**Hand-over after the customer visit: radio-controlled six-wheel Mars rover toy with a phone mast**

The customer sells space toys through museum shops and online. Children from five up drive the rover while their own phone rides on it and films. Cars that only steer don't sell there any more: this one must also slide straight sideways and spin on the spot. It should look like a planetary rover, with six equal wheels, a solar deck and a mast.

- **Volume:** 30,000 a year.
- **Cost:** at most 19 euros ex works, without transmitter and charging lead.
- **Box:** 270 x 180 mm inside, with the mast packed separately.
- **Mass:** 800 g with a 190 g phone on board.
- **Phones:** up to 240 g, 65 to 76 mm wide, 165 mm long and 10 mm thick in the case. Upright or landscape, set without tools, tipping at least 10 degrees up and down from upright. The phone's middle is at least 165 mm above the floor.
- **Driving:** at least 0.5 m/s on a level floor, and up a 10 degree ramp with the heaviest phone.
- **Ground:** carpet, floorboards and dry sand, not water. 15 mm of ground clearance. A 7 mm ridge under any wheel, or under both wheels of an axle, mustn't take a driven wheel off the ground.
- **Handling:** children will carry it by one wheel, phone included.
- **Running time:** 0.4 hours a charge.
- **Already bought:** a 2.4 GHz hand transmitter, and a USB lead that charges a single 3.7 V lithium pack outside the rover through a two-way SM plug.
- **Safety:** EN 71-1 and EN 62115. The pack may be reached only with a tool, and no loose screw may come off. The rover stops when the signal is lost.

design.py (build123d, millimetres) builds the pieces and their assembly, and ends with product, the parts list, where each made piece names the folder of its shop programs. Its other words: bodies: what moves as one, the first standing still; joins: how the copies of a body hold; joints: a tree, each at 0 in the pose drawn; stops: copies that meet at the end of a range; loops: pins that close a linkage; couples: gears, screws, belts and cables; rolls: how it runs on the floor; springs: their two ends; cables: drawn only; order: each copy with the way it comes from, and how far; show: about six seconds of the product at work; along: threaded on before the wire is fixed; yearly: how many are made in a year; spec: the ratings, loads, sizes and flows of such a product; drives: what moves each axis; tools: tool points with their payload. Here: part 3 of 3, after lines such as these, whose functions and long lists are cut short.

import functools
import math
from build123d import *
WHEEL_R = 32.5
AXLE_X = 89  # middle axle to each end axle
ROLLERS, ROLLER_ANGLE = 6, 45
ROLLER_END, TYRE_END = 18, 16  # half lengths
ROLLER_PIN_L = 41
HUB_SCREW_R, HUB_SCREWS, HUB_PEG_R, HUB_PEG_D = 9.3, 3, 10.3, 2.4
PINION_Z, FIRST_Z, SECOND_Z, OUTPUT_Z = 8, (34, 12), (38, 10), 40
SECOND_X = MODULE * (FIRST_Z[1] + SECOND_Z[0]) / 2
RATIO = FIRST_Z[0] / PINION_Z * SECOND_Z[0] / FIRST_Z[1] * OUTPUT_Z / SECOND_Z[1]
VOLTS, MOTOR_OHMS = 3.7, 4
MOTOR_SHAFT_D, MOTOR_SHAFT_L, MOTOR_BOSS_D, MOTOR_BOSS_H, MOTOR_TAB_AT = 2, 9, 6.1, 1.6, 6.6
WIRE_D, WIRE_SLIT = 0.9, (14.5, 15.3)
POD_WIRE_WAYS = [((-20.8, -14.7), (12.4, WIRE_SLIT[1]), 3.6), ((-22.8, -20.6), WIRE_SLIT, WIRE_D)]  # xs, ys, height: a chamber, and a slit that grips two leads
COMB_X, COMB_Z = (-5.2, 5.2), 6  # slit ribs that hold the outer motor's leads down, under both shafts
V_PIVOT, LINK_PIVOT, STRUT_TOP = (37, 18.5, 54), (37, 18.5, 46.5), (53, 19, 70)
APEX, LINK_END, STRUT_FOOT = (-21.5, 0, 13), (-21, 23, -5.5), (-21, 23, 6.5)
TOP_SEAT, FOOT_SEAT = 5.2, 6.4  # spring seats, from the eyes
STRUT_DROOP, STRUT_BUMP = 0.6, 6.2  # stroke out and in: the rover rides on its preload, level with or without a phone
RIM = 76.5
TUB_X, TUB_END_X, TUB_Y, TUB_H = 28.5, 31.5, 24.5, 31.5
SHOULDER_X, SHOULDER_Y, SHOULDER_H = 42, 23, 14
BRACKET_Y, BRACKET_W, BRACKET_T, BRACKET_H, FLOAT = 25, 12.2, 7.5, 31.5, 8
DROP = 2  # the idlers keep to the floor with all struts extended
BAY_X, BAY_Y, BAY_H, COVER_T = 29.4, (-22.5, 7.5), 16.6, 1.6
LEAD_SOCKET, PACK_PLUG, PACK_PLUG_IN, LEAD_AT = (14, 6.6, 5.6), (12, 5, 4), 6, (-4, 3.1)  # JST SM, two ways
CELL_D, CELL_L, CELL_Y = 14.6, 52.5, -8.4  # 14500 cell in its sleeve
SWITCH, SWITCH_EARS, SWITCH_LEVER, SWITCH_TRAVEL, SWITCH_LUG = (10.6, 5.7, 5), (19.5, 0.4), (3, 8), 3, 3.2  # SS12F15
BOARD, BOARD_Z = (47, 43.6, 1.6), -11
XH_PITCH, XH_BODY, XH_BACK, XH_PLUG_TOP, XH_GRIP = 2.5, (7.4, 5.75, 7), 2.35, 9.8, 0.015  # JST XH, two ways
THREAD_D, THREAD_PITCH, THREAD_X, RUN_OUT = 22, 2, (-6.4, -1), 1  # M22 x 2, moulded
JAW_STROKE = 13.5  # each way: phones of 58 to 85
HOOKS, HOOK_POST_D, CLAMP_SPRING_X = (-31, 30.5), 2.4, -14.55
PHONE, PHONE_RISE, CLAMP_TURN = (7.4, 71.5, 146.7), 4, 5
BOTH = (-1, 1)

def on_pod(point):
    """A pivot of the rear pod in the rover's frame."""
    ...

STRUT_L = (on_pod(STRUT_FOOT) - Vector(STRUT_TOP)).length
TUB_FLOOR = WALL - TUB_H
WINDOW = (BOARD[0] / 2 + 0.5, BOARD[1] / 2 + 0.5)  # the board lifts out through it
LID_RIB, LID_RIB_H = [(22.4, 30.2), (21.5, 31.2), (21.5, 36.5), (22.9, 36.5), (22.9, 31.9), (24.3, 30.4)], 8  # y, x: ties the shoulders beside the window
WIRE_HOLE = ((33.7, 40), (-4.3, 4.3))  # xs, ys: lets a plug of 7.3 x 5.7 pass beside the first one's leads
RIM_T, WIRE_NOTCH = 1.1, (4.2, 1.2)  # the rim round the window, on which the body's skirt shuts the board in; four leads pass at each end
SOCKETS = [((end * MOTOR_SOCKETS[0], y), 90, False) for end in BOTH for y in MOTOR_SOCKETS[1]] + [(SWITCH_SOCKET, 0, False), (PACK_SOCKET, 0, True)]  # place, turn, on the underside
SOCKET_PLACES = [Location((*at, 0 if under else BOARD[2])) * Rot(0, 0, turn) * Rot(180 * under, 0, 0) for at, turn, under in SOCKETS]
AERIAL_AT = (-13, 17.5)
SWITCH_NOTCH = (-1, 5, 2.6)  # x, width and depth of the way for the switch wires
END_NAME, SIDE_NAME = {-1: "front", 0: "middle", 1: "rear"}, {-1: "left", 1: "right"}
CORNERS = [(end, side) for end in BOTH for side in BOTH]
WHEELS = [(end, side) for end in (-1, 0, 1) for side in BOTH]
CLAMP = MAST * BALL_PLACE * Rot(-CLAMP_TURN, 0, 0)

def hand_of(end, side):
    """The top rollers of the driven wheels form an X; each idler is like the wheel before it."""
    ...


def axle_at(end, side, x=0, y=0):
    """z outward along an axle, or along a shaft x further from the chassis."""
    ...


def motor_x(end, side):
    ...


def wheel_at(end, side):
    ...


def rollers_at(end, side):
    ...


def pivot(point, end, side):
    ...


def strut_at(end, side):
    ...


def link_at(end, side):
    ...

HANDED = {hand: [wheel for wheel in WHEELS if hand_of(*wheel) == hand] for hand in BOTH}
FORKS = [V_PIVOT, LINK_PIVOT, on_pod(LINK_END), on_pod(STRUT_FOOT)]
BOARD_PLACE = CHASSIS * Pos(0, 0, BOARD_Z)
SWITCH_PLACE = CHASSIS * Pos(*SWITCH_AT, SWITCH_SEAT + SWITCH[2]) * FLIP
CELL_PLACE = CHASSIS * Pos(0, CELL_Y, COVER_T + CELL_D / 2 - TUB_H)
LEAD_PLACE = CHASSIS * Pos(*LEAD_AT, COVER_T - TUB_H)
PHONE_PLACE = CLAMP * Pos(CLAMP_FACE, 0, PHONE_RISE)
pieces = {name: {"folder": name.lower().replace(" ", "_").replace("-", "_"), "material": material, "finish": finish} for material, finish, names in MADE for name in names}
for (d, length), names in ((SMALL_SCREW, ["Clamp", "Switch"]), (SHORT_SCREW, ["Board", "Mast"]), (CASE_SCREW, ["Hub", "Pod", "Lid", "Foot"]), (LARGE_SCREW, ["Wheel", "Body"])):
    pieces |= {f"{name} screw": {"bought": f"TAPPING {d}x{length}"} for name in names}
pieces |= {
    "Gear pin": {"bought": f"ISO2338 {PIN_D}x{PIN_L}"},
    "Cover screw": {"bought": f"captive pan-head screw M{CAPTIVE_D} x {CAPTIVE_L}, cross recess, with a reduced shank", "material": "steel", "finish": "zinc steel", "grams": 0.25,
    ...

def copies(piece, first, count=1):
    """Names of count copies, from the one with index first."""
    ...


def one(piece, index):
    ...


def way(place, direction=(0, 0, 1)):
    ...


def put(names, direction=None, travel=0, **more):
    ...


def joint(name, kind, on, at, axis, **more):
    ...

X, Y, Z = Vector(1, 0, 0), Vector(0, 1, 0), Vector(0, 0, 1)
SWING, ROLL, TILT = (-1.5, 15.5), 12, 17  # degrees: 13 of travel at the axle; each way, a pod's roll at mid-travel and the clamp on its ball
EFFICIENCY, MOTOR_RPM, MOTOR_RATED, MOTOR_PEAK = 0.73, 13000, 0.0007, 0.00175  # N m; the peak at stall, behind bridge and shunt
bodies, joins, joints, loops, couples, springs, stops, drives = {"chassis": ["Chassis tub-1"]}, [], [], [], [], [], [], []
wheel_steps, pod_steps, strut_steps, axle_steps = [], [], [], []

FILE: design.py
for e, end in enumerate(BOTH):
    v_link_body, pod = f"{END_NAME[end]} swing", f"{END_NAME[end]} pod"
    apex, apex_pin = pivot(on_pod(APEX), end, 0), one("Pivot pin", len(CORNERS) * len(FORKS) + e)
    bodies[v_link_body] = [one("V-link", e)]
    bodies[pod] = [one("Pod top", e), one("Pod bottom", e), apex_pin, *copies("Pod screw", 4 * e, 4), *copies("Motor", 2 * e, 2), *copies("Gear pin", 2 * e, 2)]
    joints += [joint(v_link_body, "hinge", "chassis", pivot(V_PIVOT, end, 0), Y * -end, range=SWING, holds_by="load", lifted=True),
               joint(pod, "ball", v_link_body, apex, X, range={"tilt": [-5, 5], "lean": [-9, 9], "turn": [-ROLL, ROLL]}, after={v_link_body: sum(SWING) / 2}, lifted=True)]
    joins.append([apex_pin, one("Pod top", e), "press"])
    trains, fitting = [], []
    for c, (_, side) in ((c, corner) for c, corner in enumerate(CORNERS) if corner[0] == end):
        name, out = f"{END_NAME[end]} {SIDE_NAME[side]}", Y * side
        pins, rod_pin, strut = copies("Pivot pin", 4 * c, 4), one("Stop pin", len(BOTH) + c), strut_at(end, side)
        bodies[pod] += pins[2:]
        joins += [[pin, holder, "press"] for pin, holder in zip(pins, ("Chassis tub-1", "Chassis tub-1", one("Pod bottom", e), one("Pod top", e)))]

        # lower link and strut
        link_end, foot = (pivot(on_pod(p), end, side) for p in (LINK_END, STRUT_FOOT))
        bodies |= {f"{name} link": [one("Lower link", c)], f"{name} strut": [one("Strut sleeve", c)], f"{name} plunger": [one("Strut plunger", c), rod_pin]}
        joints += [joint(f"{name} link", "ball", "chassis", link_at(end, side).position, way(link_at(end, side), X), range={"tilt": [-8, 8], "lean": [-16, 16], "turn": [-4, 4]}),
                   joint(f"{name} strut", "ball", "chassis", strut.position, way(strut), range={"tilt": [-5, 5], "lean": [-13, 13], "turn": [-4, 4]}),
                   joint(f"{name} plunger", "slide", f"{name} strut", strut.position, way(strut), range=[-STRUT_BUMP, STRUT_DROOP])]
        loops += [{"between": [f"{name} link", pod], "at": link_end, "axis": Y, "type": "ball"}, {"between": [f"{name} plunger", pod], "at": foot, "axis": Y, "type": "ball"}]
        springs.append({"copy": one("Strut spring", c), "from": [f"{name} strut", (strut * Pos(0, 0, TOP_SEAT)).position], "to": [f"{name} plunger", (strut * Pos(0, 0, STRUT_L - FOOT_SEAT)).position]})
        stops += [{"joint": f"{name} plunger", "at": at, "between": [piece, one("Strut sleeve", c)]} for at, piece in ((-STRUT_BUMP, one("Strut plunger", c)), (STRUT_DROOP, rod_pin))]
        joins += [[rod_pin, one("Strut plunger", c), "press"], [one("Strut pin", c), "Chassis lid-1", "press"]]
        strut_steps.append({"group": f"{name} strut", "steps": [put(one("Strut sleeve", c)), put(one("Strut spring", c), way(strut), 25), put(one("Strut plunger", c), way(strut), 25),
                                                                put(rod_pin, way(strut, Y), 10)]})  # the pin goes in between two coils
        fitting += [put(f"@{name} strut", path=[X * end * -7, out * 30]), put(one("Strut pin", c), out, 14), put(pins[3], out, 12),
                    put(one("Lower link", c), -Z, 20), put(pins[1], out, 12), put(pins[2], out, 12)]

        # gear train
        bodies |= {f"{name} rotor": [one("Motor shaft", c), one("Pinion", c)], f"{name} first gear": [one("First gear", c)], f"{name} second gear": [one("Second gear", c)]}
        joints += [joint(f"{name} {part}", "hinge", pod, axle_at(end, side, x, 20).position, Y) for part, x in (("rotor", motor_x(end, side)), ("first gear", 0), ("second gear", SECOND_X))]
        couples += [{"follows": f"{name} second gear", "drive": f"{name} wheel", "ratio": -OUTPUT_Z / SECOND_Z[1], "between": [one("Second gear", c), one("Output gear", c)]},
                    {"follows": f"{name} first gear", "drive": f"{name} second gear", "ratio": -SECOND_Z[0] / FIRST_Z[1], "between": [one("First gear", c), one("Second gear", c)]},
                    {"follows": f"{name} rotor", "drive": f"{name} first gear", "ratio": -FIRST_Z[0] / PINION_Z, "between": [one("Pinion", c), one("First gear", c)]}]
        drives.append({"joint": f"{name} wheel", "by": [one("Motor", c), one("Motor shaft", c)], "rated": round(MOTOR_RATED * RATIO * EFFICIENCY, 3),
                       "peak": round(MOTOR_PEAK * RATIO * EFFICIENCY, 3), "speed": round(MOTOR_RPM * 6 / RATIO)})
        hex_name = one("Hex drive", WHEELS.index((end, side)))
        joins += [[one("Pinion", c), one("Motor shaft", c), "press"], [one("Output gear", c), one("Wheel shaft", c), "press"], [hex_name, one("Wheel shaft", c), "press"]]
        pod_steps += [{"group": f"{name} motor", "steps": [put([one("Motor", c), one("Motor shaft", c)]), put(one("Pinion", c), out, 10)]},
                      {"group": f"{name} shaft", "steps": [put(one("Wheel shaft", c)), put(one("Output gear", c), -out, 30), put(one("First gear", c), -out, 25), put(hex_name, out, 12)]},
                      {"group": f"{name} layshaft", "steps": [put(one("Second gear", c)), put(one("Gear pin", c), out, 12)]}]
        trains += [put(f"@{name} {part}", Z, 30) for part in ("motor", "shaft", "layshaft")]
    pod_steps.append({"group": pod, "steps": [put(one("Pod bottom", e)), *trains, put(one("Pod top", e), Z, 25), put(copies("Pod screw", 4 * e, 4), Z, 22)]})
    axle_steps += [put(one("V-link", e), X * end, 15), put([one("Pivot pin", 8 * e)], -Y, 12), put([one("Pivot pin", 8 * e + 4)], Y, 12),
                   put(f"@{pod}", X * end, 30), put(apex_pin, Y * end, 12), *fitting]

for w, (end, side) in enumerate(WHEELS):
    name, out = f"{END_NAME[end]} {SIDE_NAME[side]}", Y * side
    hand = hand_of(end, side)
    hub, plate = (one(f"{piece} {SIDE_NAME[hand]}-hand", HANDED[hand].index((end, side))) for piece in ("Hub", "Hub plate"))
    if end:
        c = CORNERS.index((end, side))
        carrier, shaft = f"{END_NAME[end]} pod", [one("Wheel shaft", c), one("Output gear", c)]
    else:
        k = BOTH.index(side)
        carrier, shaft = f"{name} float", [one("Stub axle", k)]
        slider, hanger = bodies[carrier] = [one("Middle bracket", k), one("Stop pin", k)]
        joints.append(joint(carrier, "slide", "chassis", (0, side * BRACKET_Y, RIM - TUB_H / 2), Z, range=[-DROP, FLOAT], holds_by="load", lifted=True))
        stops += [{"joint": carrier, "at": at, "between": [piece, "Chassis lid-1"]} for at, piece in ((-DROP, hanger), (FLOAT, slider))]
        joins += [[one("Hex drive", w), shaft[0], "press"], [hanger, slider, "press"]]
    bodies[f"{name} wheel"] = [hub, plate, *shaft, one("Hex drive", w), one("Trim ring", w), one("Wheel screw", w), *copies("Hub screw", HUB_SCREWS * w, HUB_SCREWS), *copies("Roller pin", ROLLERS * w, ROLLERS)]
    joints.append(joint(f"{name} wheel", "hinge", carrier, wheel_at(end, side).position, Y))
    joins.append([one("Trim ring", w), hub, "glue"])
    steps = [put(hub)]
    for k, place in enumerate(rollers_at(end, side)):
        roller, r = f"{name} roller {k + 1}", ROLLERS * w + k
        bodies[roller] = [one("Roller core", r), one("Roller tyre", r)]
        joints.append(joint(roller, "hinge", f"{name} wheel", place.position, way(place)))
        joins.append([one("Roller tyre", r), one("Roller core", r), "overmould"])
        wheel_steps.append({"group": roller, "steps": [put(one("Roller core", r)), put(one("Roller tyre", r), way(place), 2 * ROLLER_END)]})  # moulded on, not pushed on
        steps += [put(one("Roller pin", r), -way(place), 10), put(f"@{roller}", -way(place), ROLLER_PIN_L + 3)]
    steps += [put(plate, -out, 20), put(copies("Hub screw", HUB_SCREWS * w, HUB_SCREWS), -out, 25)]
    wheel_steps += [{"group": f"{name} wheel", "steps": [*steps, put(one("Trim ring", w), out, 6)]}, put(f"@{name} wheel", out, 30), put(one("Wheel screw", w), out, 25)]

PHONE_OUT, NUT_SLACK, NUT_OFF = 90, 90, 3 * 360
AHEAD, ACROSS, UPRIGHT = way(CLAMP, -X), way(CLAMP, Y), way(CLAMP)
bodies |= {"swivel": ["Clamp base-1", "Clamp cover-1", *copies("Clamp screw", 0, 4), "Jaw pad-2"], "nut": ["Swivel nut-1"], "phone": ["Phone-1", "Phone screen-1"],
           "jaw": ["Sliding jaw-1", "Jaw pad-1"], "switch": ["Switch lever-1"]}
joints += [joint("swivel", "ball", "chassis", CLAMP.position, AHEAD, range={"tilt": [-TILT, TILT], "lean": [-TILT, TILT], "turn": [-180, 180]}, after={"nut": NUT_SLACK}, holds_by=["Clamp base-1", "Mast right-1"]),
           joint("nut", "screw", "swivel", CLAMP.position, -AHEAD, pitch=THREAD_PITCH, range=[0, NUT_OFF], comes_out=True),
           joint("jaw", "slide", "swivel", (CLAMP * Pos(CLAMP_SPRING_X, 0, 0)).position, -ACROSS, range=[-JAW_STROKE, JAW_STROKE], after={"phone": PHONE_OUT}),
           joint("phone", "slide", "swivel", PHONE_PLACE.position, UPRIGHT, range=[0, PHONE_OUT], comes_out=True, holds_by=["Jaw pad-1", "Phone-1"]),  # a hand draws the jaw back and lifts it out
           joint("switch", "slide", "chassis", SWITCH_PLACE.position, X, range=[0, SWITCH_TRAVEL])]
stops += [{"joint": "jaw", "at": s * JAW_STROKE, "between": ["Sliding jaw-1", "Clamp base-1"]} for s in BOTH]
springs.append({"copy": "Clamp spring-1", "from": ["jaw", (CLAMP * Pos(CLAMP_SPRING_X, HOOKS[0] + HOOK_POST_D / 2, 0)).position],
                "to": ["swivel", (CLAMP * Pos(CLAMP_SPRING_X, HOOKS[1] - HOOK_POST_D / 2, 0)).position]})
joins += [["Panel left-1", "Body-1", "glue"], ["Panel right-1", "Body-1", "glue"], ["Clamp base-1", "Mast left-1", "snap"], ["Clamp base-1", "Mast right-1", "snap"],
          ["Cover insert-1", "Chassis tub-1", "press"], ["Battery plug-1", "Lead socket-1", "press"], ["Lead socket-1", "Battery cover-1", "rests"],
          ["Jaw pad-1", "Sliding jaw-1", "glue"], ["Jaw pad-2", "Clamp base-1", "glue"],
          *[[one("Socket", k), "Receiver board-1", "solder"] for k in range(len(SOCKETS))], *[[one("Plug", k), one("Socket", k), "press"] for k in range(len(SOCKETS))]]

order = [
    *pod_steps, *strut_steps,
    {"group": "board", "steps": [put("Receiver board-1"), put(copies("Socket", 0, 5), Z, 8), put("Socket-6", -Z, 8)]},
    {"group": "body", "steps": [put("Body-1"), put(["Panel left-1", "Panel right-1"], Z, 8)]},
    {"group": "mast", "steps": [
        put("Mast left-1"), put("Mast right-1", Y, 15), put(copies("Mast screw", 0, 2), Y, 12), put("Swivel nut-1", AHEAD, 20),
        put("Clamp base-1", AHEAD, 15, lead=THREAD_PITCH, at=CLAMP.position), put("Sliding jaw-1", AHEAD, 22), put("Clamp spring-1", AHEAD, 22), put("Clamp cover-1", path=[AHEAD * 5, UPRIGHT * 30]),
        put(copies("Clamp screw", 0, 4), AHEAD, 15), put("Jaw pad-1", ACROSS, 10), put("Jaw pad-2", -ACROSS, 10)]},
    put("Chassis tub-1"), put("Cover insert-1", -Z, 15), put(["Switch-1", "Switch lever-1"], Z, 40), put(copies("Switch screw", 0, 2), Z, 35),
    put(copies("Middle bracket", 0, 2), Z, 55), put("Chassis lid-1", Z, 30), put(copies("Lid screw", 0, 4), Z, 12), put(copies("Stop pin", 0, 2), X, 12),
    put("@board", Z, 35), put(copies("Board screw", 0, 2), Z, 25),
    *[step for k, side in enumerate(BOTH) for step in (put(one("Stub axle", k), Y * -side, 30), put(one("Hex drive", 2 + k), Y * side, 12))],
    *axle_steps, put(copies("Plug", 0, 5), Z, 15), put("@body", Z, 35), put(copies("Body screw", 0, 4), -Z, 45), *wheel_steps,
    {"group": "pack lead", "steps": [put("Lead socket-1"), put("Battery plug-1", X, 10)]}, put("Plug-6", -Z, 25), put("Battery-1", -Z, 25), put("@pack lead", -Z, 15),
    put("Battery cover-1", path=[Vector(0, -3, -1.4), -Z * 10], turn={"at": (0, BAY_Y[1] + 1.3, RIM + TUB_FLOOR), "axis": X, "angle": 25}), put("Cover screw-1", -Z, 12),
    put("@mast", Z, 15), put(copies("Foot screw", 0, 2), Z, 12), put(["Phone-1", "Phone screen-1"], UPRIGHT, PHONE_OUT),
]


def on_plug(k, pole):
    """Where a wire leaves plug k, and which way."""
    place = BOARD_PLACE * SOCKET_PLACES[k]
    return (place * Pos(pole * XH_PITCH / 2, 0, XH_PLUG_TOP)).position, way(place)


def wire(d, pole, *points):
    return {"d": d, "finish": "red plastic" if pole > 0 and d > 1 else "black plastic", "through": [[body, Vector(at), Vector(direction).normalized()] for body, at, direction in points]}


def motor_wire(c, pole):
    """From a motor's tab along the partition and through the seam of its pod, with slack under the V-link, up through the lid, over its rim and down on its plug."""
    end, side = CORNERS[c]
    pod, inward, tab = f"{END_NAME[end]} pod", X * -end, motor_x(end, side)

    def in_pod(x, z, direction):
        return pod, Vector(end * (AXLE_X + x), -side * sum(WIRE_SLIT) / 2, WHEEL_R + z), direction

    slit_xs, under = POD_WIRE_WAYS[1][0], pole * WIRE_D / 2 - COMB_Z - 2
    if tab > 0:
        start = [in_pod(tab - 1, pole * MOTOR_TAB_AT, -Z if pole > 0 else inward), *[in_pod(x, under, inward) for x in COMB_X[::-1]], in_pod(-13.5, pole * 0.6 - 4, inward + Z)]
    else:
        start = [in_pod(tab - 1, pole * MOTOR_TAB_AT, inward - Z * pole)]
    plug, _ = on_plug(CORNERS.index((end, -side)), pole)
    lane = (pole / 2 - side) * (WIRE_D + 0.05)
    hole = Vector(end * sum(WIRE_HOLE[0]) / 2, lane, RIM - SHOULDER_H)
    return wire(WIRE_D, pole, *start,
                *[in_pod(x, pole * WIRE_D / 2, inward) for x in (slit_xs[1], slit_xs[0] - 4)],
                ("chassis", hole - Z * 6, Z), ("chassis", hole + Z * (SHOULDER_H + 1), Z),
                *[("chassis", (end * x, lane, RIM + LID_RIB_H - WIRE_NOTCH[1] / 2), inward) for x in (WINDOW[0] + 5, WINDOW[0] - 1)],
                ("chassis", plug, -Z))


def switch_wire(pole):
    pin = (SWITCH_PLACE * Pos((pole - 1) * SWITCH_TRAVEL / 2, 0, -SWITCH_LUG)).position
    plug, _ = on_plug(4, pole)
    return wire(WIRE_D, pole, ("chassis", pin, Z * 0.5 + Y), ("chassis", (SWITCH_NOTCH[0] + pole * 0.8, 21, RIM + BOARD_Z + 0.8), Z),
                ("chassis", (SWITCH_NOTCH[0] + pole * 0.8, 19, RIM), Z - Y * 0.2), ("chassis", ((plug.X + SWITCH_NOTCH[0] + pole * 0.8) / 2, 18, RIM + 6 + pole * 0.6), X), ("chassis", plug, -Z))


def pack_wire(pole):
    """From the cell's side to its plug."""
    cell = CELL_PLACE.position + Vector(CELL_L / 2 - 14, CELL_D / 2 - 0.8 - pole * 0.5, 3 + pole * 0.8)
    plug = (LEAD_PLACE * Pos(LEAD_SOCKET[0] - PACK_PLUG_IN + PACK_PLUG[0], pole * XH_PITCH / 2, LEAD_SOCKET[2] / 2)).position
    return wire(1.2, pole, ("chassis", cell, X + Y), ("chassis", plug + Vector(1, 0, 8), X), ("chassis", plug + Vector(5, 0, 4), -Z), ("chassis", plug, -X))


def flying_lead(pole):
    """From the board's underside to the pack's plug, with a fold of slack that lets the pair out of the bay."""
    plug, _ = on_plug(5, pole)
    socket = (LEAD_PLACE * Pos(0, pole * XH_PITCH / 2, LEAD_SOCKET[2] / 2)).position
    return wire(1.2, pole, ("chassis", plug, -Z), ("chassis", (plug.X + 4, socket.Y, plug.Z - 3.8), X), ("chassis", (0, socket.Y, plug.Z + 4.2), X),
                ("chassis", (10, socket.Y, plug.Z + 1), -Z), ("chassis", (0, socket.Y, plug.Z - 2.4), -X), ("chassis", socket + Vector(-4, 0, 2.4), -Z), ("chassis", socket, X))


# Supply: pack 3.7 V 500 mAh (1.2 A mean, 1.6 A at rated torque, 3 A with all motors stalled) > Battery plug > Lead socket > Plug-6 > resettable fuse F1 (holds 2.6 A, against a short) > MOSFET Q1 > rail VBAT 3.7 V > regulator U3 > rail 2.8 V, 25 mA.
# Switch > Plug-5 > gate of Q1: it cuts both rails, and so all drives. Radio U1 (aerial wire, 31 long) and controller U2 both hang on 2.8 V; U2 stops the motors when the signal is lost.
# Each motor has a MOSFET bridge of 4 A and two wires of 26 AWG: front > Plug-1, Plug-2; rear > Plug-3, Plug-4. The two transistors of a half bridge hang on different lines of U2, interlocked so that no state shorts the rail; with both low the motor coasts.
# Stall: U2 reads each motor's shunt (R2 to R5), and lets a motor that takes over 0.6 A for a second (0.8 A when locked) coast until the sticks are released. No brakes, encoders or other sensors.
aerial = (BOARD_PLACE * Pos(*AERIAL_AT, BOARD[2])).position
cables = [*[motor_wire(c, pole) for c in range(len(CORNERS)) for pole in BOTH], *[switch_wire(pole) for pole in BOTH], *[lead(pole) for lead in (pack_wire, flying_lead) for pole in BOTH],
          wire(WIRE_D, -1, ("chassis", aerial, Z), ("chassis", aerial + Vector(0, -6, 6), -Y), ("chassis", aerial + Vector(0, -27.5, 6), -Y))]

product = {
    "name": "Radio-controlled six-wheel Mars rover with phone mast",
    "yearly": 30000,
    "pieces": pieces, "bodies": bodies, "joins": joins, "joints": joints, "loops": loops, "couples": couples, "springs": springs, "stops": stops, "drives": drives,
    "cables": cables, "order": order,
    "rolls": {"along": -X, "wheels": [[f"{END_NAME[end]} {SIDE_NAME[side]} wheel", *copies("Roller tyre", ROLLERS * w, ROLLERS)] for w, (end, side) in enumerate(WHEELS)]},
    "tools": [{"on": "Clamp base-1", "at": (PHONE_PLACE * Pos(-PHONE[0] / 2, 0, 0)).position, "payload_kg": 0.24}],
    "show": [
        {"move": {"roll": 90, "front swing": 10}, "seconds": 0.9},
        {"move": {"roll": 180, "front swing": 0, "middle left float": 7, "middle right float": 7}, "seconds": 0.8},
        {"move": {"roll": 270, "middle left float": 0, "middle right float": 0, "rear swing": 10}, "seconds": 0.8},
        {"move": {"rear swing": 0, "nut": NUT_SLACK}, "seconds": 0.4},
        {"move": {"swivel.turn": 90 - CLAMP_TURN}, "seconds": 0.9},
        {"move": {"nut": 0}, "seconds": 0.3},
        {"move": {"roll": 135, "front swing": 5.5, "front pod.turn": 2.8, "rear swing": 5.5, "rear pod.turn": -2.8}, "seconds": 1.1},
        {"move": {"roll": 0, "front swing": 0, "front pod.turn": 0, "rear swing": 0, "rear pod.turn": 0}, "seconds": 1.1}],
    "spec": {"grams": 800, "size": [243, 157, None], "volts": VOLTS, "watts": 4.4, "run_hours": 0.4},
}
